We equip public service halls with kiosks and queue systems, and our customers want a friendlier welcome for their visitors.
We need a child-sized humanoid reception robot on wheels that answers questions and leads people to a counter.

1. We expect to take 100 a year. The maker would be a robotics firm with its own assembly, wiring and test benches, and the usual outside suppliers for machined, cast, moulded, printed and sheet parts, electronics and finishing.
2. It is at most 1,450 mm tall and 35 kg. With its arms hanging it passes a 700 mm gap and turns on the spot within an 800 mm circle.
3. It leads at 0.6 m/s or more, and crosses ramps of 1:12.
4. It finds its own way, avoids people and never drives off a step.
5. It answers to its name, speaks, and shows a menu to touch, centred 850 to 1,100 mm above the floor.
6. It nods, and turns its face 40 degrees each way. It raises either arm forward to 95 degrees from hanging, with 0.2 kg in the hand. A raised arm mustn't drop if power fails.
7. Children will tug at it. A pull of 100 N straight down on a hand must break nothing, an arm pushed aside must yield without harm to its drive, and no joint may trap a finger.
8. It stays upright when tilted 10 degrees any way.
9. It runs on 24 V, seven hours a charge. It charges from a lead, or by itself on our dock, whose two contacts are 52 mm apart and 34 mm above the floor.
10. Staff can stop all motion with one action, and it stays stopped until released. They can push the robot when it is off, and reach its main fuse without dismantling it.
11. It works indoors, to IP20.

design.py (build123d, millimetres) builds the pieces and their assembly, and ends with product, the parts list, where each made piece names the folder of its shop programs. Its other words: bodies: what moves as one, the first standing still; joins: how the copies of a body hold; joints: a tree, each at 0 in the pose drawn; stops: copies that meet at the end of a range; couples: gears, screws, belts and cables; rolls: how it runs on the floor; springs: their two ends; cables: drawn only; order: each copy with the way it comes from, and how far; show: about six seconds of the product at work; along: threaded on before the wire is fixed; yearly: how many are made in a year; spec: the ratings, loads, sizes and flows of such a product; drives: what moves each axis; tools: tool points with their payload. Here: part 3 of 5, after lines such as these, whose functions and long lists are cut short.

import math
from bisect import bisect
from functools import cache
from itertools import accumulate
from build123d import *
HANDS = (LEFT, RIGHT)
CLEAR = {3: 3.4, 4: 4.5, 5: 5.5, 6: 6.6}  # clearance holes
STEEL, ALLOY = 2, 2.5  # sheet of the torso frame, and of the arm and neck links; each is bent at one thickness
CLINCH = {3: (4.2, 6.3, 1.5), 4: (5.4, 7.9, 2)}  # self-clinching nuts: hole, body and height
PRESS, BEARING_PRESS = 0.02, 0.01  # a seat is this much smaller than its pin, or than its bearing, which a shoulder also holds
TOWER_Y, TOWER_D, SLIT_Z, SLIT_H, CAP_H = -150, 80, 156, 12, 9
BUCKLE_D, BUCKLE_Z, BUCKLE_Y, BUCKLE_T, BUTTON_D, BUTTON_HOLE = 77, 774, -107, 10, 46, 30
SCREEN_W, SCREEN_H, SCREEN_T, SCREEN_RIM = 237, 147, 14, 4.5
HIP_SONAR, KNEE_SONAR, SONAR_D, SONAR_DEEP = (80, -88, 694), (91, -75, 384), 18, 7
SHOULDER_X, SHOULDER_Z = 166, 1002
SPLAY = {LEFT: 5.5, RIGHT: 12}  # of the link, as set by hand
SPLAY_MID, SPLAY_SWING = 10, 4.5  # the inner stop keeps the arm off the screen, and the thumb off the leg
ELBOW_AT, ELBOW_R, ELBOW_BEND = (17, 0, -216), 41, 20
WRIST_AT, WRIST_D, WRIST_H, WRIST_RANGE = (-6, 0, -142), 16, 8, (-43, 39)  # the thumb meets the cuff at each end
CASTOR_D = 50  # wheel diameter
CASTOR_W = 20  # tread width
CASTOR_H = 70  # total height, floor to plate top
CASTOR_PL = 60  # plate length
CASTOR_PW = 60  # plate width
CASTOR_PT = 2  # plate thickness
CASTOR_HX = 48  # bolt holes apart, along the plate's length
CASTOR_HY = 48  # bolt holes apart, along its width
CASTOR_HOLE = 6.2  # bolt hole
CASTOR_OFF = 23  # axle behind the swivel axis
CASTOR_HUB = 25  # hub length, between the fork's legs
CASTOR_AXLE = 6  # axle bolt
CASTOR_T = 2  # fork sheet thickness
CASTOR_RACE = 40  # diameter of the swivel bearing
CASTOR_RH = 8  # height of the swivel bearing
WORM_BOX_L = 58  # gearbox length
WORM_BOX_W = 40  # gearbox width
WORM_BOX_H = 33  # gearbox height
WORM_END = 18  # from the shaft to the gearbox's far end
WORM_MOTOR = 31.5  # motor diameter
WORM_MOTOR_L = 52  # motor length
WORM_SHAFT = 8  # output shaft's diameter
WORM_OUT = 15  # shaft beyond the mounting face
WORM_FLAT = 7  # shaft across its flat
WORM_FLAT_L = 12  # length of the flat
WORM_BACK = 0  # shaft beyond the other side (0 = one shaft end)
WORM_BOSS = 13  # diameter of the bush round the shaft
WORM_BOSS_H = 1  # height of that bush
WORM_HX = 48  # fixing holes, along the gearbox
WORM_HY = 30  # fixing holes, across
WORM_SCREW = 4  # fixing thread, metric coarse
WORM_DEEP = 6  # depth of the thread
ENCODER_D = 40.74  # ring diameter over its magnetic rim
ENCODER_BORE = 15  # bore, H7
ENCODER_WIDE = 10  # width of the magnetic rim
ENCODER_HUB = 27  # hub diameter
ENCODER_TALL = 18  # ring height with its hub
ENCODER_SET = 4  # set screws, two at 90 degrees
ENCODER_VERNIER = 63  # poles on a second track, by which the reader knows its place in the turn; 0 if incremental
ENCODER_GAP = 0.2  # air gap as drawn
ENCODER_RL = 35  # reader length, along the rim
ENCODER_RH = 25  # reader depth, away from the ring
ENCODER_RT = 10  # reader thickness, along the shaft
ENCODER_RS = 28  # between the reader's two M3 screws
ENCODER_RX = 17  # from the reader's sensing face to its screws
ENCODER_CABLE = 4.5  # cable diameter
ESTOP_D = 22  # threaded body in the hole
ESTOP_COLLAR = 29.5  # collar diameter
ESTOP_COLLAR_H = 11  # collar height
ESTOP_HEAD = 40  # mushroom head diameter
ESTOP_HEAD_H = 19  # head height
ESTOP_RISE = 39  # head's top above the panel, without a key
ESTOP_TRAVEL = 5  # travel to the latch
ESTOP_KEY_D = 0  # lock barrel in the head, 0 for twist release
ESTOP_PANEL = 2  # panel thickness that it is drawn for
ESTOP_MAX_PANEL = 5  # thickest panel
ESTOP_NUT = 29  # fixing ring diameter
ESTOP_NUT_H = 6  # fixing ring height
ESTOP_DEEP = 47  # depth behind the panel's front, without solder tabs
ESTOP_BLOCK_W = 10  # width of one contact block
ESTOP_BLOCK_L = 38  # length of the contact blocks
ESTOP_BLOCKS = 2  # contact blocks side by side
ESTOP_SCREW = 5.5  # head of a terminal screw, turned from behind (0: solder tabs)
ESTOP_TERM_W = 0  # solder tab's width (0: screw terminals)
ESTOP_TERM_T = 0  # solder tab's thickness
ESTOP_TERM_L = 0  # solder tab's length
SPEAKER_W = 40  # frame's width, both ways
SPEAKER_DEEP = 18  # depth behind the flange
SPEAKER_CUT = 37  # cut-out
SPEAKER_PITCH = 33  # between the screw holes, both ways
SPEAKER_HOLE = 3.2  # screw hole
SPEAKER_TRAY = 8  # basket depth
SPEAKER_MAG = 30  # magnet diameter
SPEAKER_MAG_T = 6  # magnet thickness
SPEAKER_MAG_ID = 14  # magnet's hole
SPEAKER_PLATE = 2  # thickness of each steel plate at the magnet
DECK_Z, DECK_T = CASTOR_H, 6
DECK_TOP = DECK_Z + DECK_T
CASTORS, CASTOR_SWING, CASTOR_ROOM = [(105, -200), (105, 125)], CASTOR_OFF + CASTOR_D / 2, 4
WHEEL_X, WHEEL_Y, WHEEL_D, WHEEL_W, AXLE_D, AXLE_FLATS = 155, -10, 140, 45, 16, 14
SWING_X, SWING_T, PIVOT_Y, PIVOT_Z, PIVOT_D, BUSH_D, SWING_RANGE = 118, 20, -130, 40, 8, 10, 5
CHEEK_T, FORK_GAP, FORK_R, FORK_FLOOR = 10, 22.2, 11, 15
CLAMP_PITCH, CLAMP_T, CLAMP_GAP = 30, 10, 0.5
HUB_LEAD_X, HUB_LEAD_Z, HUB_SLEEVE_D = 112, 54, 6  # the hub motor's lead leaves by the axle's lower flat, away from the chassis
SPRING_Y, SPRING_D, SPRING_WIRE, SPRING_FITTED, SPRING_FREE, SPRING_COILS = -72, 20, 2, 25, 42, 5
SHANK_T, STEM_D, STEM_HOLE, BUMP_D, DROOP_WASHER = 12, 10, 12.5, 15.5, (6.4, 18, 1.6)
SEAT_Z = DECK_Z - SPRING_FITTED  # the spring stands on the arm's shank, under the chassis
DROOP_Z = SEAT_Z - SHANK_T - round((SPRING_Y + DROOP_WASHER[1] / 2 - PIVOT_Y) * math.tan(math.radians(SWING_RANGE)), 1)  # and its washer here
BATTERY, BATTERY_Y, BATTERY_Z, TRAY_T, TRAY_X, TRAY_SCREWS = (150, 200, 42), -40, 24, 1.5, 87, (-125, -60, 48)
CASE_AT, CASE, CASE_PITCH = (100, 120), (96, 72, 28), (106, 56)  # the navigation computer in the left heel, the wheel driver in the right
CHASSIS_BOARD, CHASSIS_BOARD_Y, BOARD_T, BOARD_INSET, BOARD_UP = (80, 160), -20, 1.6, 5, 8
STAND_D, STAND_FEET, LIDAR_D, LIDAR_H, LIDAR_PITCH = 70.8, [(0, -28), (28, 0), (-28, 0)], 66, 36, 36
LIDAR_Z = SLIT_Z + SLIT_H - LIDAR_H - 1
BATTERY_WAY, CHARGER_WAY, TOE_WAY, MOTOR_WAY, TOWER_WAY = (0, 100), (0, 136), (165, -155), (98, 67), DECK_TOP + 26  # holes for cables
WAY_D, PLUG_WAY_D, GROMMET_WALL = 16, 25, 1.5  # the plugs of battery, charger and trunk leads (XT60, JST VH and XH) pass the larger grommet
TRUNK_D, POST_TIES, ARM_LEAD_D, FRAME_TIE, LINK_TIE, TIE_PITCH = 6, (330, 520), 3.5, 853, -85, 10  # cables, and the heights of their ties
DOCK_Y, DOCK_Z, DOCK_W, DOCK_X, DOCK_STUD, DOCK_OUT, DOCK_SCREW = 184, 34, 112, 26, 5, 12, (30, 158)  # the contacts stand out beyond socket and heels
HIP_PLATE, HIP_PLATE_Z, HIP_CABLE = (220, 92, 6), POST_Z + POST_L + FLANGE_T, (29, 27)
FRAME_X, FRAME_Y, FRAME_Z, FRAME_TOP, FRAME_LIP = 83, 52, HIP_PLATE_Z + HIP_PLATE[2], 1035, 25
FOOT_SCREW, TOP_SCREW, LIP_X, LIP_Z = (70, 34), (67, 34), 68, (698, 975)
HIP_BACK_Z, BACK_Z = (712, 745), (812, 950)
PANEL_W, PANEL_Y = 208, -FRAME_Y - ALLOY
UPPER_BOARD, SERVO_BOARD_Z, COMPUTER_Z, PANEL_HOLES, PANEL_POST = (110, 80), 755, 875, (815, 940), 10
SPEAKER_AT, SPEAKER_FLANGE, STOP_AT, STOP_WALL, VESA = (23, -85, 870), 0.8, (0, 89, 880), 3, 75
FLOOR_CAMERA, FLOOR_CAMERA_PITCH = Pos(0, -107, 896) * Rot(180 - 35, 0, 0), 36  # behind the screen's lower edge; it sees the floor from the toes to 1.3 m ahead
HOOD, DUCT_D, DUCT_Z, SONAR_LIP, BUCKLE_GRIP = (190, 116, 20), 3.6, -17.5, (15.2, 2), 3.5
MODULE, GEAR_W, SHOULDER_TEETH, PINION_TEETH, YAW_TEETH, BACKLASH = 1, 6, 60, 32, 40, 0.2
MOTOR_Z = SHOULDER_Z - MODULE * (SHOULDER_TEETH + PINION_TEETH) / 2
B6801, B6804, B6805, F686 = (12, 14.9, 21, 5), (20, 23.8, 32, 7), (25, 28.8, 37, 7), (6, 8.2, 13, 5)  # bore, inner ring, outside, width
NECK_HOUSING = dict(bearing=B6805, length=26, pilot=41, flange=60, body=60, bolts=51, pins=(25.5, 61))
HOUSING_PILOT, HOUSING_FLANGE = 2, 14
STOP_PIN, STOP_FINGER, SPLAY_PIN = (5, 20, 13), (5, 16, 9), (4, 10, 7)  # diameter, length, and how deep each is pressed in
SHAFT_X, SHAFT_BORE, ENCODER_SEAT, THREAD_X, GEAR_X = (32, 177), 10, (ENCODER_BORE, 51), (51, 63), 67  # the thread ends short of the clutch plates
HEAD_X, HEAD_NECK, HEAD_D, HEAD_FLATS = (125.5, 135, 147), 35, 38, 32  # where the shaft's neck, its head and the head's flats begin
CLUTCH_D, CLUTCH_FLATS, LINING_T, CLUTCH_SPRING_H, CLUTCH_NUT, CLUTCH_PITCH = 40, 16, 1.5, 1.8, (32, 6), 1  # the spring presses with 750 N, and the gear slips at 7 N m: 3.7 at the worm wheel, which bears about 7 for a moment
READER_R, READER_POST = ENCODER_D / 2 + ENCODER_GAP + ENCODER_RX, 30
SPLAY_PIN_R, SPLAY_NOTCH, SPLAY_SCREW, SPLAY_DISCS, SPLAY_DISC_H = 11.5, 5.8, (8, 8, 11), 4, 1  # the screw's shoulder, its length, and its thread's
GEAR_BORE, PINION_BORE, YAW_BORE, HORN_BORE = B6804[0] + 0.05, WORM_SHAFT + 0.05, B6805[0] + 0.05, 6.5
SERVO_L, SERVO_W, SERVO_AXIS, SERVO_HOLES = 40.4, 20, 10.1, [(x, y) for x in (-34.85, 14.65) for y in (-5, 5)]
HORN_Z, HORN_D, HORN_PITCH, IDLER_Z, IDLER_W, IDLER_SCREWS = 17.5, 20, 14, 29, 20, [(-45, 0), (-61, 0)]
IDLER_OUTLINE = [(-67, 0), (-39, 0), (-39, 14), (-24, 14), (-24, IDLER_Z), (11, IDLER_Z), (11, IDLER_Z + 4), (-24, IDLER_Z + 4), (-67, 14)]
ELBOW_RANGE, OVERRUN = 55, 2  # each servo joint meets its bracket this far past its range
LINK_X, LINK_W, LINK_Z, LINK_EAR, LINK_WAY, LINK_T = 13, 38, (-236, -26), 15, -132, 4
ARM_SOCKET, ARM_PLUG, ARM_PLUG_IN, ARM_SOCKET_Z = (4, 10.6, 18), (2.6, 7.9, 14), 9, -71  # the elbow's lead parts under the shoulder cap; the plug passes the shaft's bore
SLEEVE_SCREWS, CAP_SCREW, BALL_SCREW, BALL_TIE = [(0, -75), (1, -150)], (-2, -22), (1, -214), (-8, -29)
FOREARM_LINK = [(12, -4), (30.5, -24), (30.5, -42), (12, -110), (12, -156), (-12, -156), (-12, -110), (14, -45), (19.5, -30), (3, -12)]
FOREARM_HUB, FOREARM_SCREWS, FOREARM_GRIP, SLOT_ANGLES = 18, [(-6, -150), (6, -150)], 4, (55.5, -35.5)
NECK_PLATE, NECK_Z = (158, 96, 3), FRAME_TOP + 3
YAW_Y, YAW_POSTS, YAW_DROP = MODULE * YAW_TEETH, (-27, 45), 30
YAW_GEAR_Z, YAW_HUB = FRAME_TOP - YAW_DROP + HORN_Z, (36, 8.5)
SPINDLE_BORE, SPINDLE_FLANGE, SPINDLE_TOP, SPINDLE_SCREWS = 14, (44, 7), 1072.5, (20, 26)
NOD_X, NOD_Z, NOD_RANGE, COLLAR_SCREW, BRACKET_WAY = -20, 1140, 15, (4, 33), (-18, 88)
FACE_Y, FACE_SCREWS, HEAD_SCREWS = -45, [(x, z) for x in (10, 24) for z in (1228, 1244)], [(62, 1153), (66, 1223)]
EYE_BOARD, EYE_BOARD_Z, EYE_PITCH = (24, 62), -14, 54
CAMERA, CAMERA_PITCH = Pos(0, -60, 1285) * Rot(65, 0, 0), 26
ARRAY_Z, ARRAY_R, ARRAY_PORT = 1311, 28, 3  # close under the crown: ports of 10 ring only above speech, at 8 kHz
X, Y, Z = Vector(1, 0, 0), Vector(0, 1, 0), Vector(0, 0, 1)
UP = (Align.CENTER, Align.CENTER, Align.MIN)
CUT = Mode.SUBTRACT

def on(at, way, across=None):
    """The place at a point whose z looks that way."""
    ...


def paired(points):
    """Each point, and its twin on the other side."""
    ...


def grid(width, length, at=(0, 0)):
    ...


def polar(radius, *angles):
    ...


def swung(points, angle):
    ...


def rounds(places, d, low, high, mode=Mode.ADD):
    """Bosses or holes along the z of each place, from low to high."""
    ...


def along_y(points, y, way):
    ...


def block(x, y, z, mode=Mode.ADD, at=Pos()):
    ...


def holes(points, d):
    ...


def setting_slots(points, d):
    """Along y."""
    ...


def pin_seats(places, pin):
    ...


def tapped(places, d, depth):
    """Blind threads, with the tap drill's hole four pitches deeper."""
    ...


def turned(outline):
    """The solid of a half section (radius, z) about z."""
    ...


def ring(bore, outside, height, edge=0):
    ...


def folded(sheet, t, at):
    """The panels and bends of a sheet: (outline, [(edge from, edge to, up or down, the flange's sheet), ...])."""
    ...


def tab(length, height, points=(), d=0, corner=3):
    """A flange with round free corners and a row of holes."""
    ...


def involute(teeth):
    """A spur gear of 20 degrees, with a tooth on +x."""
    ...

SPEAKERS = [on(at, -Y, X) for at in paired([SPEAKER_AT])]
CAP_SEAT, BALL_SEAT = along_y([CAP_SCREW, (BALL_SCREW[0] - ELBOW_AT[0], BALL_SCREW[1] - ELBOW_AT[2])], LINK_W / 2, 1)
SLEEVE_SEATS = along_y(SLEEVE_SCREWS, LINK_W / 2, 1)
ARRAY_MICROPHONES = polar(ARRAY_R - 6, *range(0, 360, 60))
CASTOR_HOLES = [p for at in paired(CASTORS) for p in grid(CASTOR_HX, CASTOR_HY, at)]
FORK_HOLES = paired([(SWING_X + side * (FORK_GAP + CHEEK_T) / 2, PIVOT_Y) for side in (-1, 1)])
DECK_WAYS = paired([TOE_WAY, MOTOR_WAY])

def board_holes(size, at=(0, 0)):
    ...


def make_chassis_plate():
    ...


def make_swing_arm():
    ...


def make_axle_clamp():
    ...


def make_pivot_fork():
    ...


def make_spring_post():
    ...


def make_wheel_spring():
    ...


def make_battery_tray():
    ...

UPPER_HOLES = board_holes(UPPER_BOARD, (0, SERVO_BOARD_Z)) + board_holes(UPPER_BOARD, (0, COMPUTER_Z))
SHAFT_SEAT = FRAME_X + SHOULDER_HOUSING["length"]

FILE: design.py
HORN_HOLES = polar(HORN_PITCH / 2, 0, 90, 180, 270)


def make_yaw_pinion():
    with BuildPart() as pinion:
        add(involute(YAW_TEETH))
        rounds([(0, 0, 0)], HORN_BORE, 0, GEAR_W, CUT)
        rounds(HORN_HOLES, CLEAR[3], 0, GEAR_W, CUT)
    return pinion.part


SPINDLE_Z, SPINDLE_SEAT = YAW_GEAR_Z - YAW_HUB[1], NECK_Z + NECK_HOUSING["length"]
SPINDLE_OUTSIDE = [(B6805[0] / 2 - 0.5, SPINDLE_Z), (B6805[0] / 2, SPINDLE_Z + 0.5), (B6805[0] / 2, SPINDLE_SEAT), (B6805[1] / 2, SPINDLE_SEAT), (B6805[1] / 2, SPINDLE_TOP - SPINDLE_FLANGE[1]), (SPINDLE_FLANGE[0] / 2, SPINDLE_TOP - SPINDLE_FLANGE[1]), (SPINDLE_FLANGE[0] / 2, SPINDLE_TOP)]
SPINDLE_STOP = on((0, SPINDLE_FLANGE[0] / 2, SPINDLE_TOP - SPINDLE_FLANGE[1] / 2), Y)


def make_neck_spindle():
    with BuildPart() as spindle:
        add(turned([(SPINDLE_BORE / 2, SPINDLE_Z), *SPINDLE_OUTSIDE, (SPINDLE_BORE / 2, SPINDLE_TOP)]))
        block((B6805[0] / 2 - 1, B6805[0]), (-10, 10), (SPINDLE_Z, YAW_GEAR_Z), CUT)  # the set screw's flat
        rounds(grid(*SPINDLE_SCREWS), 3, SPINDLE_TOP - SPINDLE_FLANGE[1], SPINDLE_TOP, CUT)
        pin_seats([SPINDLE_STOP], STOP_FINGER)
    return spindle.part


# ================================================================ Servo joints and links

def servo_seat(at, idler=True):
    """The window and the holes for a standard servo, and for its idler bracket, in a sketch."""
    with Locations(at):
        with Locations((SERVO_AXIS - SERVO_L / 2, 0)):
            RectangleRounded(SERVO_L + 0.6, SERVO_W + 0.6, 1, mode=CUT)
        holes(SERVO_HOLES, CLEAR[3])
        if idler:
            holes(IDLER_SCREWS, CLEAR[4])


def make_yaw_plate():
    with BuildPart() as plate:
        with BuildSketch():
            with Locations((sum(YAW_POSTS) / 2, 0)):
                RectangleRounded(YAW_POSTS[1] - YAW_POSTS[0] + 13, 30, 4)
            servo_seat(Rot(0, 0, 180), idler=False)
            setting_slots([(x, 0) for x in YAW_POSTS], CLEAR[4])
        extrude(amount=ALLOY)
    return plate.part


def upper_link_sheet():
    """Seen from inside the channel: y runs up the link, to 0 at the shoulder."""
    bend = 2 * ALLOY
    half, length, deep = LINK_W / 2 - bend, LINK_Z[1] - LINK_Z[0], lambda x: LINK_X - bend - x
    with BuildSketch() as web:
        with Locations((0, sum(LINK_Z) / 2)):
            Rectangle(2 * half, length)
        servo_seat(Pos(0, ELBOW_AT[2]) * Rot(0, 0, -90))
        holes([(0, LINK_WAY)], WAY_D)  # the servo's lead
        holes(paired([(TIE_PITCH / 2, LINK_TIE)]), CLEAR[4])
    with BuildSketch() as flange:
        outline = [(LINK_Z[0], 0), (LINK_Z[1], 0), (LINK_Z[1] + 3, 0.5), (14, 0.5), (14, deep(-LINK_EAR)), (-60, deep(-LINK_EAR)), (-165, deep(-5)), (LINK_Z[0], deep(-5))]
        Polygon(*[(z - LINK_Z[0], h) for z, h in outline], align=None)
        fillet([v for v in flange.vertices() if v.X > length + 30], 7)
        holes([(-LINK_Z[0], deep(0))], SPLAY_SCREW[0] + 0.2)
        with Locations(Pos(-LINK_Z[0], deep(0)) * Rot(0, 0, 90 - SPLAY_MID) * Pos(SPLAY_PIN_R + 4, 0)):  # a pin in this notch limits the splay
            SlotCenterToCenter(8, SPLAY_NOTCH, mode=CUT)
        holes([(z - LINK_Z[0], deep(x)) for x, z in (CAP_SCREW, *SLEEVE_SCREWS, BALL_SCREW)], CLINCH[3][0])
    other = flange.sketch.mirror(Plane.YZ.offset(length / 2))
    return web.sketch, [((-half, LINK_Z[0]), (-half, LINK_Z[1]), 1, (flange.sketch, [])), ((half, LINK_Z[1]), (half, LINK_Z[0]), 1, (other, []))]


@cache
def make_upper_arm_link():
    with BuildPart() as link:
        add(folded(upper_link_sheet(), ALLOY, Pos()))
    return link.part


def horn_seat():
    holes(HORN_HOLES, CLEAR[3])
    holes([(0, 0)], 5.2)


@cache
def make_forearm_link():
    """About the elbow: x is backward, y up. The two lugs on its hub are the stops, against the idler bracket's sides."""
    lug = [(0, IDLER_W / 2), (30, IDLER_W / 2), (27, FOREARM_HUB - 2), (0, FOREARM_HUB + 0.5)]
    with BuildPart() as link:
        with BuildSketch() as outline:
            Polygon(*FOREARM_LINK[::-1], align=None)
            fillet([v for v in outline.vertices() if v.Y < -20], 3)
            Circle(FOREARM_HUB)
            Polygon(*swung(lug, 90 + ELBOW_RANGE + OVERRUN), align=None)
            Polygon(*swung([(u, -v) for u, v in lug[::-1]], 90 - OVERRUN), align=None)
            horn_seat()
            holes(FOREARM_SCREWS, 3)
        extrude(amount=LINK_T, dir=Z)
    return link.part


IDLER_EYE = on((0, IDLER_Z + 4, IDLER_W / 2), Y)
IDLER_FEET = [on((x, 0, IDLER_W / 2), -Y) for x, _ in IDLER_SCREWS]


@cache
def make_idler_bracket():
    """Reaches over a servo's horn, and carries the joint's second bearing. y is the height over the servo's plate."""
    with BuildPart() as bracket:
        with BuildSketch() as outline:
            Polygon(*IDLER_OUTLINE, align=None)
            fillet([v for v in outline.vertices() if (round(v.X), round(v.Y)) in (IDLER_OUTLINE[2], IDLER_OUTLINE[4])], 4.1)
        extrude(amount=IDLER_W, dir=Z)
        rounds([IDLER_EYE], F686[2] - BEARING_PRESS, -4, 0, CUT)
        tapped(IDLER_FEET, 4, 9)
    return bracket.part


IDLER_OUTSIDE = [(2.2, -2), (2.5, -1.7), (2.5, 0), (HORN_D / 2, 0), (HORN_D / 2, 2), (4, 2), (4, 6), (F686[0] / 2, 6), (F686[0] / 2, 12.6), (F686[0] / 2 - 0.4, 13)]  # the journal floats in its bearing


@cache
def make_idler_pin():
    with BuildPart() as pin:
        add(turned([(0, -2), *IDLER_OUTSIDE, (0, IDLER_OUTSIDE[-1][1])]))
        rounds(HORN_HOLES, CLEAR[3], 0, 2, CUT)
    return pin.part


def upright_sheet():
    """About the nod axis: x is backward, y up."""
    low, start, half, ear = SPINDLE_TOP + 2 * ALLOY - NOD_Z, NOD_X + ALLOY, 26, COLLAR_SCREW[1] + 5
    with BuildSketch() as web:
        Polygon((-half, low), (half, low), (half, 32), (12, 69), (-12, 69), (-half, 32), align=None)
        fillet(web.vertices().group_by(Axis.Y)[-1], 4)
        servo_seat(Rot(0, 0, -90))
    with BuildSketch() as foot:
        side = [(half, 0), (half, 9), (ear, 15), (ear, 28), (half, 35)]
        Polygon(*[(half + y, x) for y, x in side], *[(half - y, x) for y, x in side[::-1]], align=None)
        holes([(half, -start)], WAY_D)
        holes([(half + y, x - start) for x, y in grid(*SPINDLE_SCREWS)], CLEAR[3])
        holes([(half + way * COLLAR_SCREW[1], COLLAR_SCREW[0] - start) for way in (-1, 1)], CLINCH[3][0])
    return web.sketch, [((half, low), (-half, low), 1, (foot.sketch, []))]


def make_neck_upright():
    with BuildPart() as upright:
        add(folded(upright_sheet(), ALLOY, Pos()))
    return upright.part


def head_bracket_sheet():
    """About the nod axis: x is backward, y up. The idler bracket stands in its window, whose sides are the stops."""
    front, low, top = FACE_Y + 2 * ALLOY, 80, 112
    stop = swung([(21, -IDLER_W / 2), (69, -IDLER_W / 2)], 90 - NOD_RANGE - OVERRUN)
    with BuildSketch() as web:
        Polygon((-16, -8), (0, -14), (16, -8), (-front, 25), (-front, 70), (-6, top), (front, top), (front, 25), align=None)
        fillet([v for v in web.vertices() if v.Y < top], 10)
        with BuildSketch(mode=CUT) as window:
            Polygon(*stop, (10, 70), (-10, 70), *[(-x, y) for x, y in stop[::-1]], align=None)
            fillet(window.vertices(), 2)
        horn_seat()
        holes([BRACKET_WAY], WAY_D)
    flange = tab(top - low, 29, [(z - NOD_Z - low, x - ALLOY) for x, z in FACE_SCREWS], CLEAR[3])
    return web.sketch, [((front, low), (front, top), 1, flange)]


def make_head_bracket():
    with BuildPart() as bracket:
        add(folded(head_bracket_sheet(), ALLOY, Pos()))
    return bracket.part


# ================================================================ Boards

def bare_board(size, fixings):
    with BuildPart() as board:
        with BuildSketch():
            RectangleRounded(*size, 3)
            holes(fixings, 3.2)
        extrude(amount=BOARD_T)
    return board.part


def make_chassis_board():
    return bare_board(CHASSIS_BOARD, board_holes(CHASSIS_BOARD))


def make_servo_board():
    return bare_board(UPPER_BOARD, board_holes(UPPER_BOARD))


EYE_HOLES = [(0, side * EYE_PITCH / 2) for side in (-1, 1)]


@cache
def make_eye_board():
    return bare_board(EYE_BOARD, EYE_HOLES)


# ================================================================ Bought parts

@cache
def screw(d, length, head=None):
    """ISO 7380 button head, or with head = (diameter, height) a socket cap."""
    wide, high = head or {3: (5.7, 1.65), 4: (7.6, 2.2), 6: (10.5, 3.3)}[d]
    crown = [(wide / 2, 0.9 * high), (0.45 * wide, high)] if head else [(wide / 2, 0.15 * high), (0.43 * wide, 0.5 * high), (0.28 * wide, high)]
    with BuildPart() as piece:
        add(turned([(0, -length), (0.39 * d, -length), (d / 2, 0.11 * d - length), (d / 2, 0), (wide / 2, 0), *crown, (0, high)]))
        with BuildSketch(Plane.XY.offset(high)):
            RegularPolygon(d * (0.4 if head else 0.32), 6, major_radius=False)
        extrude(amount=-0.55 * high, mode=CUT)
    return piece.part


def cap_screw(d, length):
    return screw(d, length, {3: (5.5, 3), 5: (8.5, 5), 6: (10, 6)}[d])


@cache
def tapping_screw(d, length):
    with BuildPart() as piece:
        add(turned([(0, -length), (0.1 * d, -length), (d / 2, 0.8 * d - length), (d / 2, 0), (0.95 * d, 0), (0.95 * d, 0.48 * d), (0.62 * d, 0.83 * d), (0, 0.83 * d)]))
        for turn in (0, 90):
            block((-0.45 * d, 0.45 * d), (-0.1 * d, 0.1 * d), (0.4 * d, d), CUT, Rot(0, 0, turn))
    return piece.part


@cache
def dowel(d, length):
    return turned([(0, 0), (0.4 * d, 0), (d / 2, 0.15 * d), (d / 2, length - 0.15 * d), (0.4 * d, length), (0, length)])


@cache
def set_screw():
    return turned([(0, -6), (1.5, -6), (2, -5.5), (2, 0), (1, 0), (1, -2), (0, -2)])


@cache
def washer(bore, outside, height):
    return ring(bore, outside, height)


@cache
def disc_spring(bore, outside, t, height):
    return turned([(outside / 2, 0), (outside / 2, t), (bore / 2, height), (bore / 2, height - t)])


@cache
def nut(d, flats, height):
    with BuildPart() as piece:
        with BuildSketch():
            RegularPolygon(flats / 2, 6, major_radius=False)
            holes([(0, 0)], d)
        extrude(amount=height)
    return piece.part


@cache
def lock_nut(d):
    """ISO 10511, with its nylon insert."""
    flats, height, collar, top = {3: (5.5, 2.4, 5.2, 4), 5: (8, 4.7, 7.5, 6.2), 6: (10, 5.2, 9.4, 7)}[d]
    return nut(d, flats, height).fuse(turned([(d / 2, height), (collar / 2, height), (0.425 * collar, top), (d / 2, top)]))


@cache
def clinch_nut(d):
    hole, body, height = CLINCH[d]
    return turned([(d / 2, -0.9), (hole / 2, -0.9), (hole / 2, 0), (body / 2, 0), (body / 2, height), (d / 2, height)])


@cache
def slotted_nut():
    with BuildPart() as piece:
        add(ring(B6804[0], *CLUTCH_NUT))
        with PolarLocations(CLUTCH_NUT[0] / 2, 4):
            Box(4, 4, CLUTCH_NUT[1], align=UP, mode=CUT)
    return piece.part


@cache
def cable_tie(width, strap, size, d, grip=0):
    """Drawn closed round a block that lies on x = 0 and a cable that lies against it; its head is on the far side."""
    with BuildPart() as tie:
        with BuildSketch() as loop:
            with Locations((-size[0] / 2, 0)):
                RectangleRounded(*size, grip or 0.1)
            with Locations((d / 2, 0)):
                Circle(d / 2)
            make_hull()
            inside = loop.sketch
            offset(amount=strap)
            add(inside, mode=CUT)
        extrude(amount=width / 2, both=True)
        block((-size[0] - 1.4 * width, -size[0] - strap / 2), (-0.9 * width, 0.9 * width), (-0.9 * width, 0.9 * width))
    return tie.part


@cache
def standoff(d, length, stud=0):
    """Round, tapped at the top; below it has a stud, or a second thread."""
    with BuildPart() as piece:
        rounds([(0, 0, 0)], d + 3, 0, length)
        rounds([(0, 0, 0)], d, length - min(length - 1.5, 9), length, CUT)
        rounds([(0, 0, 0)], d, *((-stud, 0, Mode.ADD) if stud else (0, 9, CUT)))
    return piece.part


@cache
def inner_ring(sizes):
    return ring(sizes[0], sizes[1], sizes[3], 0.3)


@cache
def outer_ring(sizes, flange=0):
    body = ring(sizes[1] + 0.2, sizes[2], sizes[3], 0 if flange else 0.3)
    return body.fuse(ring(sizes[1] + 0.2, flange, 1)) if flange else body


@cache
def grommet(sheet, back=GROMMET_WALL, hole=WAY_D):
    """In a sheet that lies on z = 0; a bush has no back flange."""
    r, w = hole / 2, GROMMET_WALL
    return turned([(r - w, -back), *[(r + w, -back), (r + w, 0)] * (back > 0), (r, 0), (r, sheet), (r + w, sheet), (r + w, sheet + w), (r - w, sheet + w)])


@cache
def flanged_bush():
    return turned([(PIVOT_D / 2 + 0.03, -9), (BUSH_D / 2 - 0.3, -9), (BUSH_D / 2, -8.2), (BUSH_D / 2, 0), (7.5, 0), (7.5, 1), (PIVOT_D / 2 + 0.03, 1)])


@cache
def shoulder_screw():
    d, length, stud = SPLAY_SCREW
    with BuildPart() as piece:
        add(turned([(0, -length - stud), (2.5, -length - stud), (3, 0.5 - length - stud), (3, -length), (d / 2, -length), (d / 2, 0), (6.5, 0), (6.5, 5), (6, 5.5), (0, 5.5)]))
        with BuildSketch(Plane.XY.offset(5.5)):
            RegularPolygon(2, 6, major_radius=False)
        extrude(amount=-3, mode=CUT)
    return piece.part


@cache
def hub_stator():
    """The axle with its flats, and the wound stator inside the wheel. z looks outward."""
    end = SWING_X - SWING_T / 2 - WHEEL_X
    with BuildPart() as stator:
        add(turned([(0, end), (AXLE_D / 2, end), (AXLE_D / 2, -26), (10, -26), (10, -12), (44, -12), (44, 12), (10, 12), (10, 18), (0, 18)]))
        for side in (-1, 1):
            block((side * AXLE_FLATS / 2, side * AXLE_D), (-10, 10), (end, -26), CUT)
        rounds([on((0, 0, HUB_LEAD_X - WHEEL_X), -X)], HUB_SLEEVE_D, 0, WHEEL_D / 2 - HUB_LEAD_Z)
    return stator.part


@cache
def hub_wheel():
    r, w = WHEEL_D / 2, WHEEL_W / 2
    with BuildPart() as wheel:
        add(turned([(10.05, -w + 2), (50, -w + 2), (54, -w), (r, -w), (r, w), (54, w), (50, w - 2), (0, w - 2), (0, 18.1), (10.05, 18.1), (10.05, 12.5), (44.5, 12.5), (44.5, -12.5), (10.05, -12.5)]))
        fillet([e for e in wheel.edges().filter_by(GeomType.CIRCLE) if e.radius > r - 1], 10)
    return wheel.part


def battery():
    with BuildPart() as pack:
        Box(*BATTERY, align=UP)
        fillet(pack.edges(), 4)
    return pack.part

@cache
def finned_case():
    with BuildPart() as case:
        Box(*CASE, align=UP)
        with Locations((0, 0, CASE[2])):
            with GridLocations(8, 0, 10, 1):
                Box(4, CASE[1], 8, mode=CUT)
        with BuildSketch():
            RectangleRounded(CASE_PITCH[0] + 8, CASE[1], 3)
            holes(grid(*CASE_PITCH), CLEAR[3])
        extrude(amount=2)
        Box(CASE[0] - 8, CASE[1], 1.5, align=UP, mode=CUT)
    return case.part


@cache
def round_sensor(d, length):
    """About its window, which looks along z."""
    return turned([(0, -length), (d / 2, -length), (d / 2, -0.3), (d / 2 - 0.3, 0), (0.3 * d, 0), (0.3 * d, -0.3), (0, -0.3)])


def lidar():
    with BuildPart() as scanner:
        add(turned([(0, 0), (LIDAR_D / 2, 0), (LIDAR_D / 2, LIDAR_H - 14), (LIDAR_D / 2 + 2, LIDAR_H - 12), (LIDAR_D / 2 + 2, LIDAR_H - 5), (LIDAR_D / 2, LIDAR_H), (0, LIDAR_H)]))
        rounds(polar(LIDAR_PITCH / 2, 0, 90, 180, 270), 3, 0, 6, CUT)
    return scanner.part


@cache
def sonar():
    seat, barb = SONAR_LIP[1] - SONAR_DEEP, -SONAR_DEEP - 0.1
    return turned([(0, -16), (7, -16), (7, barb - 3), (8.1, barb), (7.4, barb), (7.4, seat), (8.9, seat), (8.9, 0.5), (8.5, 1), (7.5, 1), (7.5, 0), (0, 0)])


def panel_socket():
    return turned([(0, -12), (8, -12), (8, 0), (9.5, 0), (9.5, 2), (8, 2), (8, 6), (6, 6), (6, -2), (0, -2)])


def power_button():
    r = BUTTON_D / 2
    return turned([(0, -30), (BUTTON_HOLE / 2 - 3, -30), (BUTTON_HOLE / 2 - 3, -18), (BUTTON_HOLE / 2, -18), (BUTTON_HOLE / 2, 0), (r, 0), (r, 1.5), (r - 4, 3), (r / 2, 4), (0, 4.3)])


def touch_screen():
    with BuildPart() as panel:
        with BuildSketch():
            RectangleRounded(SCREEN_W, SCREEN_H, 6)
        extrude(amount=-SCREEN_T)
        with BuildSketch():
            Rectangle(223, 125)
        extrude(amount=-0.3, mode=CUT)
        rounds(grid(VESA, VESA), 4, -SCREEN_T, 7 - SCREEN_T, CUT)
    return panel.part


def interaction_computer():
    with BuildPart() as computer:
        add(bare_board(UPPER_BOARD, board_holes(UPPER_BOARD)))
        block((-22, 22), (-20, 20), (BOARD_T, 14))
        with Locations((0, 0, 14)):
            with GridLocations(6, 0, 7, 1):
                Box(3, 40, 14, mode=CUT)
        for x in (-32, -16, 0, 16, 32):
            for side in (-1, 1):
                block((x - 6.5, x + 6.5), (side * 25, side * UPPER_BOARD[1] / 2), (BOARD_T, 9))
    return computer.part


def camera():
    with BuildPart() as module:
        with BuildSketch():
            RectangleRounded(CAMERA_PITCH + 8, 12, 2)
            holes([(side * CAMERA_PITCH / 2, 0) for side in (-1, 1)], 3.2)
        extrude(amount=-BOARD_T)
        rounds([(0, 0, 0)], 8, 0, 17)
    return module.part


def floor_camera():
    with BuildPart() as module:
        add(bare_board((FLOOR_CAMERA_PITCH + 8, 12), paired([(FLOOR_CAMERA_PITCH / 2, 0)])))
        block((-13, 13), (-5, 5), (BOARD_T, 9))
        rounds(paired([(7, 0)]), 6, 8.5, 9, CUT)
    return module.part


@cache
def arm_socket():
    with BuildPart() as socket:
        Box(*ARM_SOCKET, align=UP)
        with Locations((0, 0, ARM_SOCKET[2] - ARM_PLUG_IN)):
            Box(*ARM_PLUG, align=UP, mode=CUT)
    return socket.part


@cache
def arm_plug():
    with BuildPart() as plug:
        Box(*ARM_PLUG, align=UP)
        chamfer(plug.edges().group_by(Axis.Z)[0], 0.4)
    return plug.part


def microphone_array():
    with BuildPart() as module:
        rounds([(0, 0, 0)], 2 * ARRAY_R + 10, -BOARD_T, 0)
        rounds(ARRAY_MICROPHONES, 5, 0, 2)
        rounds(polar(ARRAY_R, 90, 210, 330), 3.2, -BOARD_T, 0, CUT)
    return module.part


@cache
def servo_case():
    middle = SERVO_AXIS - SERVO_L / 2
    with BuildPart() as case:
        block((SERVO_AXIS - SERVO_L, SERVO_AXIS), (-SERVO_W / 2, SERVO_W / 2), (-26.7, 10))
        fillet(case.edges().filter_by(Axis.Z), 1)
        with BuildSketch():
            with Locations((middle, 0)):
                RectangleRounded(54.5, SERVO_W, 1.6)
            holes(SERVO_HOLES, 3.6)  # with the eyelets that come with it
        extrude(amount=2.5)
        rounds([(0, 0, 0)], 13, 10, 11.6)
        rounds([(0, 0, 0)], 6, 7, 11.6, CUT)
    return case.part


@cache
def servo_output():
    """The spline with its round aluminium horn."""
    with BuildPart() as output:
        add(turned([(0, 7.05), (2.95, 7.05), (2.95, 11.7), (4.5, 11.7), (4.5, HORN_Z - 3), (HORN_D / 2, HORN_Z - 3), (HORN_D / 2, HORN_Z), (0, HORN_Z)]))
        rounds(HORN_HOLES, 3, HORN_Z - 3, HORN_Z, CUT)
    return output.part


def make_castor_plate():
    with BuildPart() as plate:
        with Locations((0, 0, -CASTOR_PT / 2)):
            Box(CASTOR_PL, CASTOR_PW, CASTOR_PT)
        fillet(plate.edges().filter_by(Axis.Z), 2.5 * CASTOR_PT)
        with GridLocations(CASTOR_HX, CASTOR_HY, 2, 2):
            Hole(CASTOR_HOLE / 2)
        with Locations((0, 0, -CASTOR_PT)):  # upper ball race
            Cone(0.36 * CASTOR_RACE, 0.46 * CASTOR_RACE, 0.45 * CASTOR_RH, rotation=(180, 0, 0), align=(Align.CENTER, Align.CENTER, Align.MIN))
        floor = CASTOR_PT + CASTOR_RH + CASTOR_T
        with Locations((0, 0, -floor / 2 - 0.2)):  # king pin, riveted under the fork
            Cylinder(CASTOR_AXLE / 2 + 1, floor + 0.4 - CASTOR_PT)
        with Locations((0, 0, -floor - 0.2)):
            Cone(0.8 * CASTOR_AXLE + 1, 0.6 * CASTOR_AXLE, 0.3 * CASTOR_AXLE, rotation=(180, 0, 0), align=(Align.CENTER, Align.CENTER, Align.MIN))
        Cylinder(0.8 * CASTOR_AXLE, CASTOR_PT, mode=Mode.SUBTRACT)  # the pin's head lies sunk in the plate
    return plate.part


def make_castor_fork():
    top, axle = -CASTOR_PT - CASTOR_RH, CASTOR_D / 2 - CASTOR_H
    with BuildPart() as fork:
        with BuildSketch(Plane.YZ):  # bent sheet: a crown and two legs
            with Locations((0, top - CASTOR_H)):
                RectangleRounded(CASTOR_HUB + 2 * CASTOR_T, 2 * CASTOR_H, 2.5 * CASTOR_T)
                RectangleRounded(CASTOR_HUB, 2 * CASTOR_H - 2 * CASTOR_T, 1.5 * CASTOR_T, mode=Mode.SUBTRACT)
        extrude(amount=2 * CASTOR_D, both=True)
        with BuildSketch(Plane.XZ):  # outline from the side
            with Locations((-CASTOR_OFF, axle)):
                Circle(1.3 * CASTOR_AXLE)
            with Locations((0, top - CASTOR_RH / 2)):
                Rectangle(CASTOR_RACE, CASTOR_RH)
            make_hull()
        extrude(amount=CASTOR_D, both=True, mode=Mode.INTERSECT)
        with Locations((0, 0, top)):  # lower ball race
            Cone(CASTOR_RACE / 2, 0.46 * CASTOR_RACE, 0.5 * CASTOR_RH, align=(Align.CENTER, Align.CENTER, Align.MIN))
        with Locations((0, 0, top)):
            Cylinder(CASTOR_AXLE / 2 + 1.1, 3 * CASTOR_RH, mode=Mode.SUBTRACT)
        with Locations(Location((-CASTOR_OFF, 0, axle), (90, 0, 0))):
            Cylinder(CASTOR_AXLE / 2, CASTOR_HUB + 2 * CASTOR_T + 1.6 * CASTOR_AXLE)
        for side in (-1, 1):  # bolt head and nut
            with BuildSketch(Plane((-CASTOR_OFF, side * (CASTOR_HUB / 2 + CASTOR_T), axle), (1, 0, 0), (0, side, 0))):
                RegularPolygon(0.8 * CASTOR_AXLE, 6, major_radius=False)
            extrude(amount=0.65 * CASTOR_AXLE)
    return fork.part


def make_castor_wheel():
    with BuildPart() as wheel:
        with Locations(Location((-CASTOR_OFF, 0, CASTOR_D / 2 - CASTOR_H), (90, 0, 0))):
            Cylinder(CASTOR_D / 2, CASTOR_W)
        fillet(wheel.edges().filter_by(GeomType.CIRCLE), 0.16 * CASTOR_W)
        for side in (-1, 1):
            with Locations(Location((-CASTOR_OFF, side * CASTOR_W / 2, CASTOR_D / 2 - CASTOR_H), (90, 0, 0))):
                Cylinder(0.38 * CASTOR_D, 0.06 * CASTOR_W, mode=Mode.SUBTRACT)  # the rim lies in from the tread
                Cylinder(0.33 * CASTOR_D, 0.6 * CASTOR_W, mode=Mode.SUBTRACT)
        with Locations(Location((-CASTOR_OFF, 0, CASTOR_D / 2 - CASTOR_H), (90, 0, 0))):
            Cylinder(0.9 * CASTOR_AXLE + 2, CASTOR_HUB - 0.4)
            Cylinder(CASTOR_AXLE / 2 + 0.1, 2 * CASTOR_HUB, mode=Mode.SUBTRACT)
    return wheel.part


def make_worm_gearbox():
    mid = WORM_END - WORM_BOX_L / 2
    with BuildPart() as gearbox:
        with Locations((mid, 0, -WORM_BOX_H / 2)):
            Box(WORM_BOX_L, WORM_BOX_W, WORM_BOX_H)
        fillet(gearbox.edges().filter_by(Axis.Z), 3)
        with BuildSketch(Plane.XY.offset(-2)):
            with Locations((mid, 0)):
                RectangleRounded(WORM_BOX_L, WORM_BOX_W, 3)
                RectangleRounded(WORM_BOX_L - 0.8, WORM_BOX_W - 0.8, 2.6, mode=Mode.SUBTRACT)
        extrude(amount=-0.4, mode=Mode.SUBTRACT)  # the joint under the cover plate
        with Locations((0, 0, WORM_BOSS_H / 2)):
            Cylinder(WORM_BOSS / 2, WORM_BOSS_H)
        with Locations((0, 0, -WORM_BOX_H / 2)):
            Cylinder(WORM_SHAFT / 2 + 0.05, 2 * WORM_BOX_H, mode=Mode.SUBTRACT)
        with Locations(*[(mid + x * WORM_HX / 2, y * WORM_HY / 2, -WORM_DEEP / 2) for x in (-1, 1) for y in (-1, 1)]):
            Cylinder(WORM_SCREW / 2, WORM_DEEP, mode=Mode.SUBTRACT)
    return gearbox.part


def make_worm_motor():
    back = WORM_END - WORM_BOX_L - WORM_MOTOR_L
    with BuildPart() as motor:
        with Locations(Location((back + WORM_MOTOR_L / 2, 0, -WORM_BOX_H / 2), (0, 90, 0))):
            Cylinder(WORM_MOTOR / 2, WORM_MOTOR_L)
        fillet(motor.faces().sort_by(Axis.X)[0].edges(), 1.5)
        with Locations(Location((back - 1.2, 0, -WORM_BOX_H / 2), (0, 90, 0))):
            Cylinder(WORM_MOTOR * 0.2, 2.4)  # the rear bearing
    return motor.part


def make_worm_tags():
    back = WORM_END - WORM_BOX_L - WORM_MOTOR_L
    with BuildPart() as tags:
        with Locations((back - 4, WORM_MOTOR * 0.33, -WORM_BOX_H / 2), (back - 4, -WORM_MOTOR * 0.33, -WORM_BOX_H / 2)):
            Box(8, 0.5, 2.8)
            Cylinder(0.6, 3, rotation=(90, 0, 0), mode=Mode.SUBTRACT)
    return tags.part


def make_worm_shaft():
    with BuildPart() as shaft:
        with Locations((0, 0, (WORM_OUT - WORM_BOX_H - WORM_BACK) / 2)):
            Cylinder(WORM_SHAFT / 2, WORM_OUT + WORM_BOX_H + WORM_BACK)
        chamfer(shaft.edges().filter_by(GeomType.CIRCLE), 0.4)
        with Locations((WORM_FLAT, 0, WORM_OUT - WORM_FLAT_L / 2)):
            Box(WORM_SHAFT, WORM_SHAFT, WORM_FLAT_L, mode=Mode.SUBTRACT)
        if WORM_BACK:
            with Locations((WORM_FLAT, 0, WORM_FLAT_L / 2 - WORM_BOX_H - WORM_BACK)):
                Box(WORM_SHAFT, WORM_SHAFT, WORM_FLAT_L, mode=Mode.SUBTRACT)
    return shaft.part


def make_encoder_reader():
    face = ENCODER_D / 2 + ENCODER_GAP
    with BuildPart() as reader:
        with Locations((face, 0, 0)):
            Box(ENCODER_RH, ENCODER_RL, ENCODER_RT, align=(Align.MIN, Align.CENTER, Align.MIN))
        fillet(reader.edges().filter_by(Axis.Z), 1.5)
        chamfer(reader.faces().sort_by(Axis.Z)[-1].edges(), 0.5)
        for wide, deep in ((3.4, ENCODER_RT), (5.8, 3.2)):  # slots for M3 socket heads, to set the air gap
            with BuildSketch(Plane.XY.offset(ENCODER_RT)):
                with Locations((face + ENCODER_RX, -ENCODER_RS / 2), (face + ENCODER_RX, ENCODER_RS / 2)):
                    SlotCenterToCenter(2, wide)
            extrude(amount=-deep, mode=Mode.SUBTRACT)
        with Locations(Location((face + ENCODER_RH, 0, ENCODER_RT / 2), (0, 90, 0))):
            Cylinder(ENCODER_CABLE / 2 + 1.2, 4, align=(Align.CENTER, Align.CENTER, Align.MIN))  # the cable's sleeve
        with Locations((face + 4, 0, ENCODER_RT)):
            Cylinder(1, 0.6, mode=Mode.SUBTRACT)  # marks the sensing point
    return reader.part


def make_encoder_ring():
    up = (Align.CENTER, Align.CENTER, Align.MIN)
    with BuildPart() as ring:
        Cylinder(ENCODER_D / 2, ENCODER_WIDE, align=up)
        for z in (0, ENCODER_WIDE - 0.4):  # the edges of the magnetic rim, 1.5 mm thick
            with BuildSketch(Plane.XY.offset(z)):
                Circle(ENCODER_D / 2 - 1.5)
                Circle(ENCODER_D / 2 - 1.8, mode=Mode.SUBTRACT)
            extrude(amount=0.4, mode=Mode.SUBTRACT)
        if ENCODER_VERNIER:
            with BuildSketch(Plane.XY.offset(ENCODER_WIDE / 2 - 0.15)):  # parts the two tracks
                Circle(ENCODER_D / 2 + 1)
                Circle(ENCODER_D / 2 - 0.2, mode=Mode.SUBTRACT)
            extrude(amount=0.3, mode=Mode.SUBTRACT)
        Cylinder(ENCODER_HUB / 2, ENCODER_TALL, align=up)
        chamfer(ring.edges().group_by(Axis.Z)[-1], 0.5)
        Cylinder(ENCODER_BORE / 2, ENCODER_TALL, align=up, mode=Mode.SUBTRACT)
        for turn in (0, 90):
            with Locations(Location((0, 0, ENCODER_WIDE + 4), (-turn, 90 - turn, 0))):
                Cylinder(ENCODER_SET / 2, ENCODER_HUB, align=up, mode=Mode.SUBTRACT)
    return ring.part


def make_estop_body():
    with BuildPart() as body:
        Cylinder(ESTOP_COLLAR / 2, ESTOP_COLLAR_H, align=(Align.CENTER, Align.CENTER, Align.MIN))
        fillet(body.edges().group_by(Axis.Z)[-1], 1.2)
        Cylinder(ESTOP_D / 2, ESTOP_MAX_PANEL + ESTOP_NUT_H + 2, rotation=(180, 0, 0), align=(Align.CENTER, Align.CENTER, Align.MIN))
        with Locations((0, 0, ESTOP_COLLAR_H)):
            Cylinder(0.41 * ESTOP_D + 0.15, 2 * ESTOP_TRAVEL + 2, mode=Mode.SUBTRACT)  # the head's stem slides here
    return body.part


def make_estop_head():
    with BuildPart() as head:
        with Locations((0, 0, ESTOP_RISE - ESTOP_HEAD_H / 2)):
            Cylinder(ESTOP_HEAD / 2, ESTOP_HEAD_H)
        fillet(head.edges().group_by(Axis.Z)[-1], 0.5 * ESTOP_HEAD_H)
        fillet(head.edges().group_by(Axis.Z)[0], 1.5)
        with Locations((0, 0, ESTOP_COLLAR_H - 0.8)):
            Cylinder(0.41 * ESTOP_D, ESTOP_RISE - ESTOP_COLLAR_H - 2, align=(Align.CENTER, Align.CENTER, Align.MIN))
        if ESTOP_KEY_D:
            with Locations((0, 0, ESTOP_RISE - 1)):
                Cylinder(ESTOP_KEY_D / 2, 5, align=(Align.CENTER, Align.CENTER, Align.MIN))
            with Locations((0, 0, ESTOP_RISE + 4)):
                Box(2, 0.55 * ESTOP_KEY_D, 6, mode=Mode.SUBTRACT)  # keyway
        else:
            with BuildSketch(Plane.XY.offset(ESTOP_RISE)):  # arrows that show the way to turn
                for a in (0, 120, 240):
                    SlotArc(CenterArc((0, 0), 0.19 * ESTOP_HEAD, a, 60), 0.035 * ESTOP_HEAD)
                    with Locations(Location((0.19 * ESTOP_HEAD * math.cos(math.radians(a)), 0.19 * ESTOP_HEAD * math.sin(math.radians(a)), 0), (0, 0, a + 30))):
                        RegularPolygon(0.07 * ESTOP_HEAD, 3)
            extrude(amount=-0.7, mode=Mode.SUBTRACT)
    return head.part


def make_estop_nut():
    with BuildPart() as nut:
        with Locations((0, 0, -ESTOP_PANEL - ESTOP_NUT_H / 2)):
            Cylinder(ESTOP_NUT / 2, ESTOP_NUT_H)
            with PolarLocations(ESTOP_NUT / 2, 12):
                Cylinder(0.05 * ESTOP_NUT, ESTOP_NUT_H, mode=Mode.SUBTRACT)
            Cylinder(ESTOP_D / 2, ESTOP_NUT_H, mode=Mode.SUBTRACT)
    return nut.part


def make_estop_contacts():
    top = -ESTOP_MAX_PANEL - ESTOP_NUT_H - 2
    with BuildPart() as contacts:
        with Locations((0, 0, top - 3)):
            Box(ESTOP_COLLAR, ESTOP_COLLAR, 6)  # coupling on the body's end
        fillet(contacts.edges().filter_by(Axis.Z), 2)
        with Locations((0, 0, (top - 6 - ESTOP_DEEP) / 2)):
            with GridLocations(ESTOP_BLOCK_W, 0, ESTOP_BLOCKS, 1):
                Box(ESTOP_BLOCK_W - 0.3, ESTOP_BLOCK_L, ESTOP_DEEP + top - 6)
        if ESTOP_SCREW:
            with GridLocations(ESTOP_BLOCK_W, ESTOP_BLOCK_L, ESTOP_BLOCKS, 2):
                with Locations((0, 0, 8 - ESTOP_DEEP)):
                    Box(4.5, 12, 4.5, mode=Mode.SUBTRACT)  # the wire goes in at the block's end
            with GridLocations(ESTOP_BLOCK_W, ESTOP_BLOCK_L - 10, ESTOP_BLOCKS, 2):
                with Locations((0, 0, -ESTOP_DEEP)):
                    Cylinder(ESTOP_SCREW / 2 + 0.5, 6, mode=Mode.SUBTRACT)
                with Locations((0, 0, 2.2 - ESTOP_DEEP)):
                    Cylinder(ESTOP_SCREW / 2, 2.4)  # terminal screw, sunk
                with Locations((0, 0, 1 - ESTOP_DEEP)):
                    Box(ESTOP_SCREW, 1, 1.6, mode=Mode.SUBTRACT)
        else:
            with Locations((0, 0, -ESTOP_DEEP - ESTOP_TERM_L / 2)):
                with GridLocations(ESTOP_BLOCK_W, ESTOP_BLOCK_L - 1.6 * ESTOP_TERM_W, ESTOP_BLOCKS, 2):
                    Box(ESTOP_TERM_W, ESTOP_TERM_T, ESTOP_TERM_L)
    return contacts.part


def make_speaker_frame():
    a, b = SPEAKER_CUT / 2 - 1.5, min(SPEAKER_MAG / 2 + 3, SPEAKER_CUT / 2 - 2)
    with BuildPart() as frame:
        with BuildSketch(Plane.XZ):  # 0.8 mm sheet, pressed to a bowl
            with BuildLine():
                Polyline((0, -SPEAKER_TRAY), (b, -SPEAKER_TRAY), (a + 0.9, 0), (a + 0.9, 0.8), (a, 0.8), (b - 0.9, -SPEAKER_TRAY + 0.8), (0, -SPEAKER_TRAY + 0.8), close=True)
            make_face()
        revolve(axis=Axis.Z)
        with PolarLocations((a + b) / 2, 4):
            with Locations((0, 0, -SPEAKER_TRAY * 0.48)):
                Box(12, SPEAKER_CUT * 0.42, SPEAKER_TRAY * 0.5, mode=Mode.SUBTRACT)  # windows behind the cone
        with BuildSketch():
            with BuildSketch(mode=Mode.PRIVATE) as rounds:
                Circle(SPEAKER_W / 2)
                with GridLocations(SPEAKER_PITCH, SPEAKER_PITCH, 2, 2):
                    Circle(SPEAKER_HOLE)
            make_hull(rounds.sketch.edges())
            Circle(a, mode=Mode.SUBTRACT)
            with GridLocations(SPEAKER_PITCH, SPEAKER_PITCH, 2, 2):
                Circle(SPEAKER_HOLE / 2, mode=Mode.SUBTRACT)
        extrude(amount=0.8)
        with Locations((0, 0, -SPEAKER_TRAY), (0, 0, -SPEAKER_TRAY - SPEAKER_PLATE - SPEAKER_MAG_T)):
            Cylinder(SPEAKER_MAG / 2 - 1, SPEAKER_PLATE, align=(Align.CENTER, Align.CENTER, Align.MAX))
        with Locations((0, 0, -SPEAKER_TRAY)):
            Cylinder(SPEAKER_MAG_ID / 2 - 2, SPEAKER_DEEP - SPEAKER_TRAY, align=(Align.CENTER, Align.CENTER, Align.MAX))  # the pole
    return frame.part


def make_speaker_magnet():
    with BuildPart() as magnet:
        with Locations((0, 0, -SPEAKER_TRAY - SPEAKER_PLATE)):
            Cylinder(SPEAKER_MAG / 2, SPEAKER_MAG_T, align=(Align.CENTER, Align.CENTER, Align.MAX))
            Cylinder(SPEAKER_MAG_ID / 2, SPEAKER_MAG_T, align=(Align.CENTER, Align.CENTER, Align.MAX), mode=Mode.SUBTRACT)
        chamfer(magnet.edges().filter_by(GeomType.CIRCLE), 0.5)
    return magnet.part


def make_speaker_cone():
    a, c, low, roll = SPEAKER_CUT / 2 - 1.5, SPEAKER_MAG_ID / 2 - 1.4, -SPEAKER_TRAY + 2.5, 0.08 * SPEAKER_W
    with BuildPart() as cone:
        with BuildSketch(Plane.XZ):  # edge, half-round roll, cone and dust cap: one curve drawn twice, 0.4 mm apart
            with BuildLine():
                for z in (0.8, 1.2):
                    Line((a + 1.5, z), (a - 0.5, z))
                    ThreePointArc((a - 0.5, z), (a - 0.5 - roll / 2, z + 0.35 * roll), (a - 0.5 - roll, z))
                    Line((a - 0.5 - roll, z), (c, low + z))
                    ThreePointArc((c, low + z), (c / 2, low + z + 0.26 * c), (0, low + z + 0.35 * c))
                Line((a + 1.5, 0.8), (a + 1.5, 1.2))
                Line((0, low + 0.35 * c + 0.8), (0, low + 0.35 * c + 1.2))
            make_face()
        revolve(axis=Axis.Z)
        with BuildSketch(Plane.XY.offset(0.8)):  # the card ring that holds the edge down
            Circle(SPEAKER_W / 2 - 0.5)
            Circle(a + 0.5, mode=Mode.SUBTRACT)
            with GridLocations(SPEAKER_PITCH, SPEAKER_PITCH, 2, 2):
                Circle(SPEAKER_HOLE, mode=Mode.SUBTRACT)
        extrude(amount=1.2)
    return cone.part


def make_speaker_terminals():
    inner = SPEAKER_MAG / 2 - 0.9
    long = min(SPEAKER_CUT / 2 - 0.8, SPEAKER_MAG / 2 + 8) - inner  # so that the tags pass the cut-out
    with BuildPart() as terminals:
        with Locations((0, -inner, -SPEAKER_TRAY)):
            Box(10, 2.8, 1, align=(Align.CENTER, Align.MAX, Align.MAX))  # fibre board under the bowl's floor
        with Locations((-3, -inner, -SPEAKER_TRAY - 1), (3, -inner, -SPEAKER_TRAY - 1)):
            Box(2.4, long, 0.5, align=(Align.CENTER, Align.MAX, Align.MAX))
    return terminals.part


# ================================================================ Places

def lifted(places, height):
    return [at * Pos(0, 0, height) for at in places]


def above(points, z):
    return [Pos(x, y, z) for x, y in points]


def below(points, z):
    return [on((x, y, z), -Z) for x, y in points]


def behind(places, depth=0):
    """Turned round, on the far side of each place."""
    return [at * Pos(0, 0, -depth) * Rot(180, 0, 0) for at in places]


def each(frames, places):
    return [frame * at for frame in frames for at in places]


def handed(frames, places):
    """Places of the left limb in its frame, and their mirror images in the right limb's."""
    flip = lambda v, hand: (hand * v.X, v.Y, v.Z)
    return [frame * on(flip(at.position, hand), flip(Plane(at).z_dir, hand), flip(Plane(at).x_dir, hand)) for frame, hand in zip(frames, HANDS) for at in places]


SIDES = [Pos(), Rot(0, 0, 180)]  # the right side's mechanism is the left one's, turned round
CASTOR_PLACES = [Pos(x, y, DECK_Z) * Rot(0, 0, 90) for x, y in paired(CASTORS)]
PIVOTS = [on((hand * SWING_X, PIVOT_Y, PIVOT_Z), X, Y) for hand in HANDS]
HUBS = [on((hand * WHEEL_X, WHEEL_Y, WHEEL_D / 2), X * hand, Z) for hand in HANDS]
CLAMPS = [at * side for at, side in zip(above(paired([(SWING_X, WHEEL_Y)]), (WHEEL_D - AXLE_FLATS) / 2 - CLAMP_T), SIDES)]
SPRINGS = above(paired([(SWING_X, SPRING_Y)]), 0)
DOCKS = along_y([(0, DOCK_Z), *paired([(DOCK_X, DOCK_Z)])], DOCK_Y, 1)
TOWER, LIDAR = Pos(0, TOWER_Y, 0), Pos(0, TOWER_Y, LIDAR_Z)
CHASSIS_BOARD_AT = Pos(0, CHASSIS_BOARD_Y, DECK_TOP + BOARD_UP)
SERVO_BOARD_AT, COMPUTER_AT = (on((0, PANEL_Y + PANEL_POST, z), Y, -X) for z in (SERVO_BOARD_Z, COMPUTER_Z))
BOARD_FEET, PANEL_FEET = above(board_holes(CHASSIS_BOARD, (0, CHASSIS_BOARD_Y)), DECK_TOP), along_y(UPPER_HOLES, PANEL_Y, 1)
FRAME_NUTS = each(SIDES, [*(on((LIP_X, side * (FRAME_Y - STEEL), z), -side * Y) for side in (-1, 1) for z in HIP_BACK_Z + BACK_Z), *below([(TOP_SCREW[0], side * TOP_SCREW[1]) for side in (-1, 1)], FRAME_TOP - STEEL)])
SHAFTS = each(SIDES, [on((0, 0, SHOULDER_Z), X, -Z)])
MOTORS = each(SIDES, [on((FRAME_X, 0, MOTOR_Z), -X, Z)])
PINIONS, PINION_PLATES = lifted(MOTORS, FRAME_X - GEAR_X - GEAR_W), lifted(MOTORS, STEEL)
ENCODERS = each(SIDES, [on((ENCODER_SEAT[1], 0, SHOULDER_Z), -X, Z)])
ENCODER_SCREWS, READERS = [on(way * ENCODER_HUB / 2 + Z * (ENCODER_WIDE + 4), way) for way in (X, Y)], each(ENCODERS, [Rot(0, 0, -90)])
READER_POSTS = each(SIDES, [on((FRAME_X - STEEL, -READER_R, SHOULDER_Z + side * ENCODER_RS / 2), -X) for side in (-1, 1)])
CLUTCH_IN = GEAR_X - LINING_T - STEEL
SHOULDER_HOUSINGS, NECK_HOUSING_AT = lifted(SHAFTS, FRAME_X), Pos(0, 0, NECK_Z) * Rot(0, 0, 90)
SHOULDER_BEARINGS = each(SHAFTS, [Pos(0, 0, FRAME_X - HOUSING_PILOT), Pos(0, 0, SHAFT_SEAT - B6804[3])])
NECK_BEARINGS = [Pos(0, 0, NECK_Z - HOUSING_PILOT), Pos(0, 0, SPINDLE_SEAT - B6805[3])]
ARMS = [Pos(hand * SHOULDER_X, 0, SHOULDER_Z) * Rot(0, -hand * SPLAY[hand], 0) for hand in HANDS]
LINKS = [arm * side for arm, side in zip(ARMS, SIDES)]
ELBOWS = [arm * Pos(hand * ELBOW_AT[0], 0, ELBOW_AT[2]) for arm, hand in zip(ARMS, HANDS)]
FOREARMS = [elbow * Rot(-ELBOW_BEND, 0, 0) for elbow in ELBOWS]
WRISTS = [forearm * Pos(hand * WRIST_AT[0], 0, WRIST_AT[2]) for forearm, hand in zip(FOREARMS, HANDS)]
SPLAY_SEATS = each(LINKS, [on((0, side * HEAD_FLATS / 2, 0), Y * side) for side in (-1, 1)])
# Servos in turn: left elbow, right elbow, nod, yaw
SERVOS = [*each(LINKS, [on((LINK_X, 0, ELBOW_AT[2]), X, -Z)]), on((NOD_X, 0, NOD_Z), X, -Z), Pos(0, YAW_Y, FRAME_TOP - YAW_DROP) * Rot(0, 0, 180)]
HORNS = [servo * Rot(0, 0, turn) for servo, turn in zip(SERVOS, (-ELBOW_BEND, ELBOW_BEND, 0, 180 / YAW_TEETH))]
ARM_SEATS = [at for k in range(2) for at in (*handed(ARMS, [CAP_SEAT, *SLEEVE_SEATS])[3 * k:3 * k + 3], handed(ELBOWS, [BALL_SEAT])[k])]
IDLER_PINS = [horn * Pos(0, 0, HORN_Z + t) for horn, t in zip(HORNS, (LINK_T, LINK_T, ALLOY))]
SPLAY_FACES = lifted(SPLAY_SEATS, (LINK_W - HEAD_FLATS) / 2)
SHEET_WAYS = [*each(LINKS, [on((LINK_X, 0, LINK_WAY), -X)]), on((NOD_X + HORN_Z, BRACKET_WAY[0], NOD_Z + BRACKET_WAY[1]), X), *along_y([(0, z) for z in PANEL_HOLES], -FRAME_Y, -1)]
SPEAKER_PLACES = lifted(SPEAKERS, -SPEAKER_FLANGE)
ARM_SOCKETS = each(LINKS, [Pos(LINK_X + ARM_SOCKET[0] / 2, 0, ARM_SOCKET_Z)])

if __name__ == "__main__":
    m3x6, m3x8, m3x10, m4x6, m4x8, m4x10 = (screw(d, length) for d in (3, 4) for length in (6, 8, 10))
    tap95, tap13 = tapping_screw(2.9, 9.5), tapping_screw(2.9, 13)
    assembly = Compound(children=[
        Pos(0, 0, DECK_Z) * make_chassis_plate(),  # Chassis plate-1
        *[at * grommet(DECK_T) for at in above(DECK_WAYS, DECK_Z)],  # Plate grommet
        Pos(*BATTERY_WAY, DECK_Z) * grommet(DECK_T, hole=PLUG_WAY_D),  # Battery grommet-1
        *[at * grommet(DECK_T, hole=PLUG_WAY_D) for at in above(paired([HIP_CABLE]), HIP_PLATE_Z) + above([CHARGER_WAY], DECK_Z)],  # Harness grommet
        *[at * make_castor_plate() for at in CASTOR_PLACES],  # Castor plate
        *[at * make_castor_fork() for at in CASTOR_PLACES],  # Castor fork
        *[at * make_castor_wheel() for at in CASTOR_PLACES],  # Castor wheel
        *[at * screw(6, 8) for at in below(CASTOR_HOLES, DECK_Z - CASTOR_PT)],  # Castor screw
        *[on((hand * SWING_X, PIVOT_Y - FORK_R, DECK_Z), Y, X) * make_pivot_fork() for hand in HANDS],  # Pivot fork
        *[at * cap_screw(5, 14) for at in above(FORK_HOLES, DECK_TOP)],  # Fork screw
        *[at * make_swing_arm() for at in lifted(PIVOTS, -SWING_T / 2)],  # Swing arm
        *[at * flanged_bush() for at in each(PIVOTS, [Pos(0, 0, SWING_T / 2), on((0, 0, -SWING_T / 2), -Z)])],  # Pivot bush
        *[at * dowel(PIVOT_D, 40) for at in lifted(PIVOTS, -20)],  # Pivot pin
        *[at * hub_stator() for at in HUBS],  # Hub motor stator
        *[at * hub_wheel() for at in HUBS],  # Hub motor wheel
        *[at * make_axle_clamp() for at in CLAMPS],  # Axle clamp
        *[at * cap_screw(5, 20) for at in each(CLAMPS, below([(0, -CLAMP_PITCH / 2), (0, CLAMP_PITCH / 2)], 0))],  # Axle clamp screw
        *[at * make_wheel_spring() for at in lifted(SPRINGS, SEAT_Z)],  # Wheel spring
        *[at * make_spring_post() for at in lifted(SPRINGS, DROOP_Z)],  # Spring post
        *[at * washer(*DROOP_WASHER) for at in lifted(SPRINGS, DROOP_Z - DROOP_WASHER[2])],  # Droop washer
        *[at * screw(6, 50) for at in behind(SPRINGS, DROOP_WASHER[2] - DROOP_Z)],  # Spring post screw
        Pos(0, BATTERY_Y, BATTERY_Z - TRAY_T) * make_battery_tray(),  # Battery tray-1
        Pos(0, BATTERY_Y, BATTERY_Z) * battery(),  # Battery-1
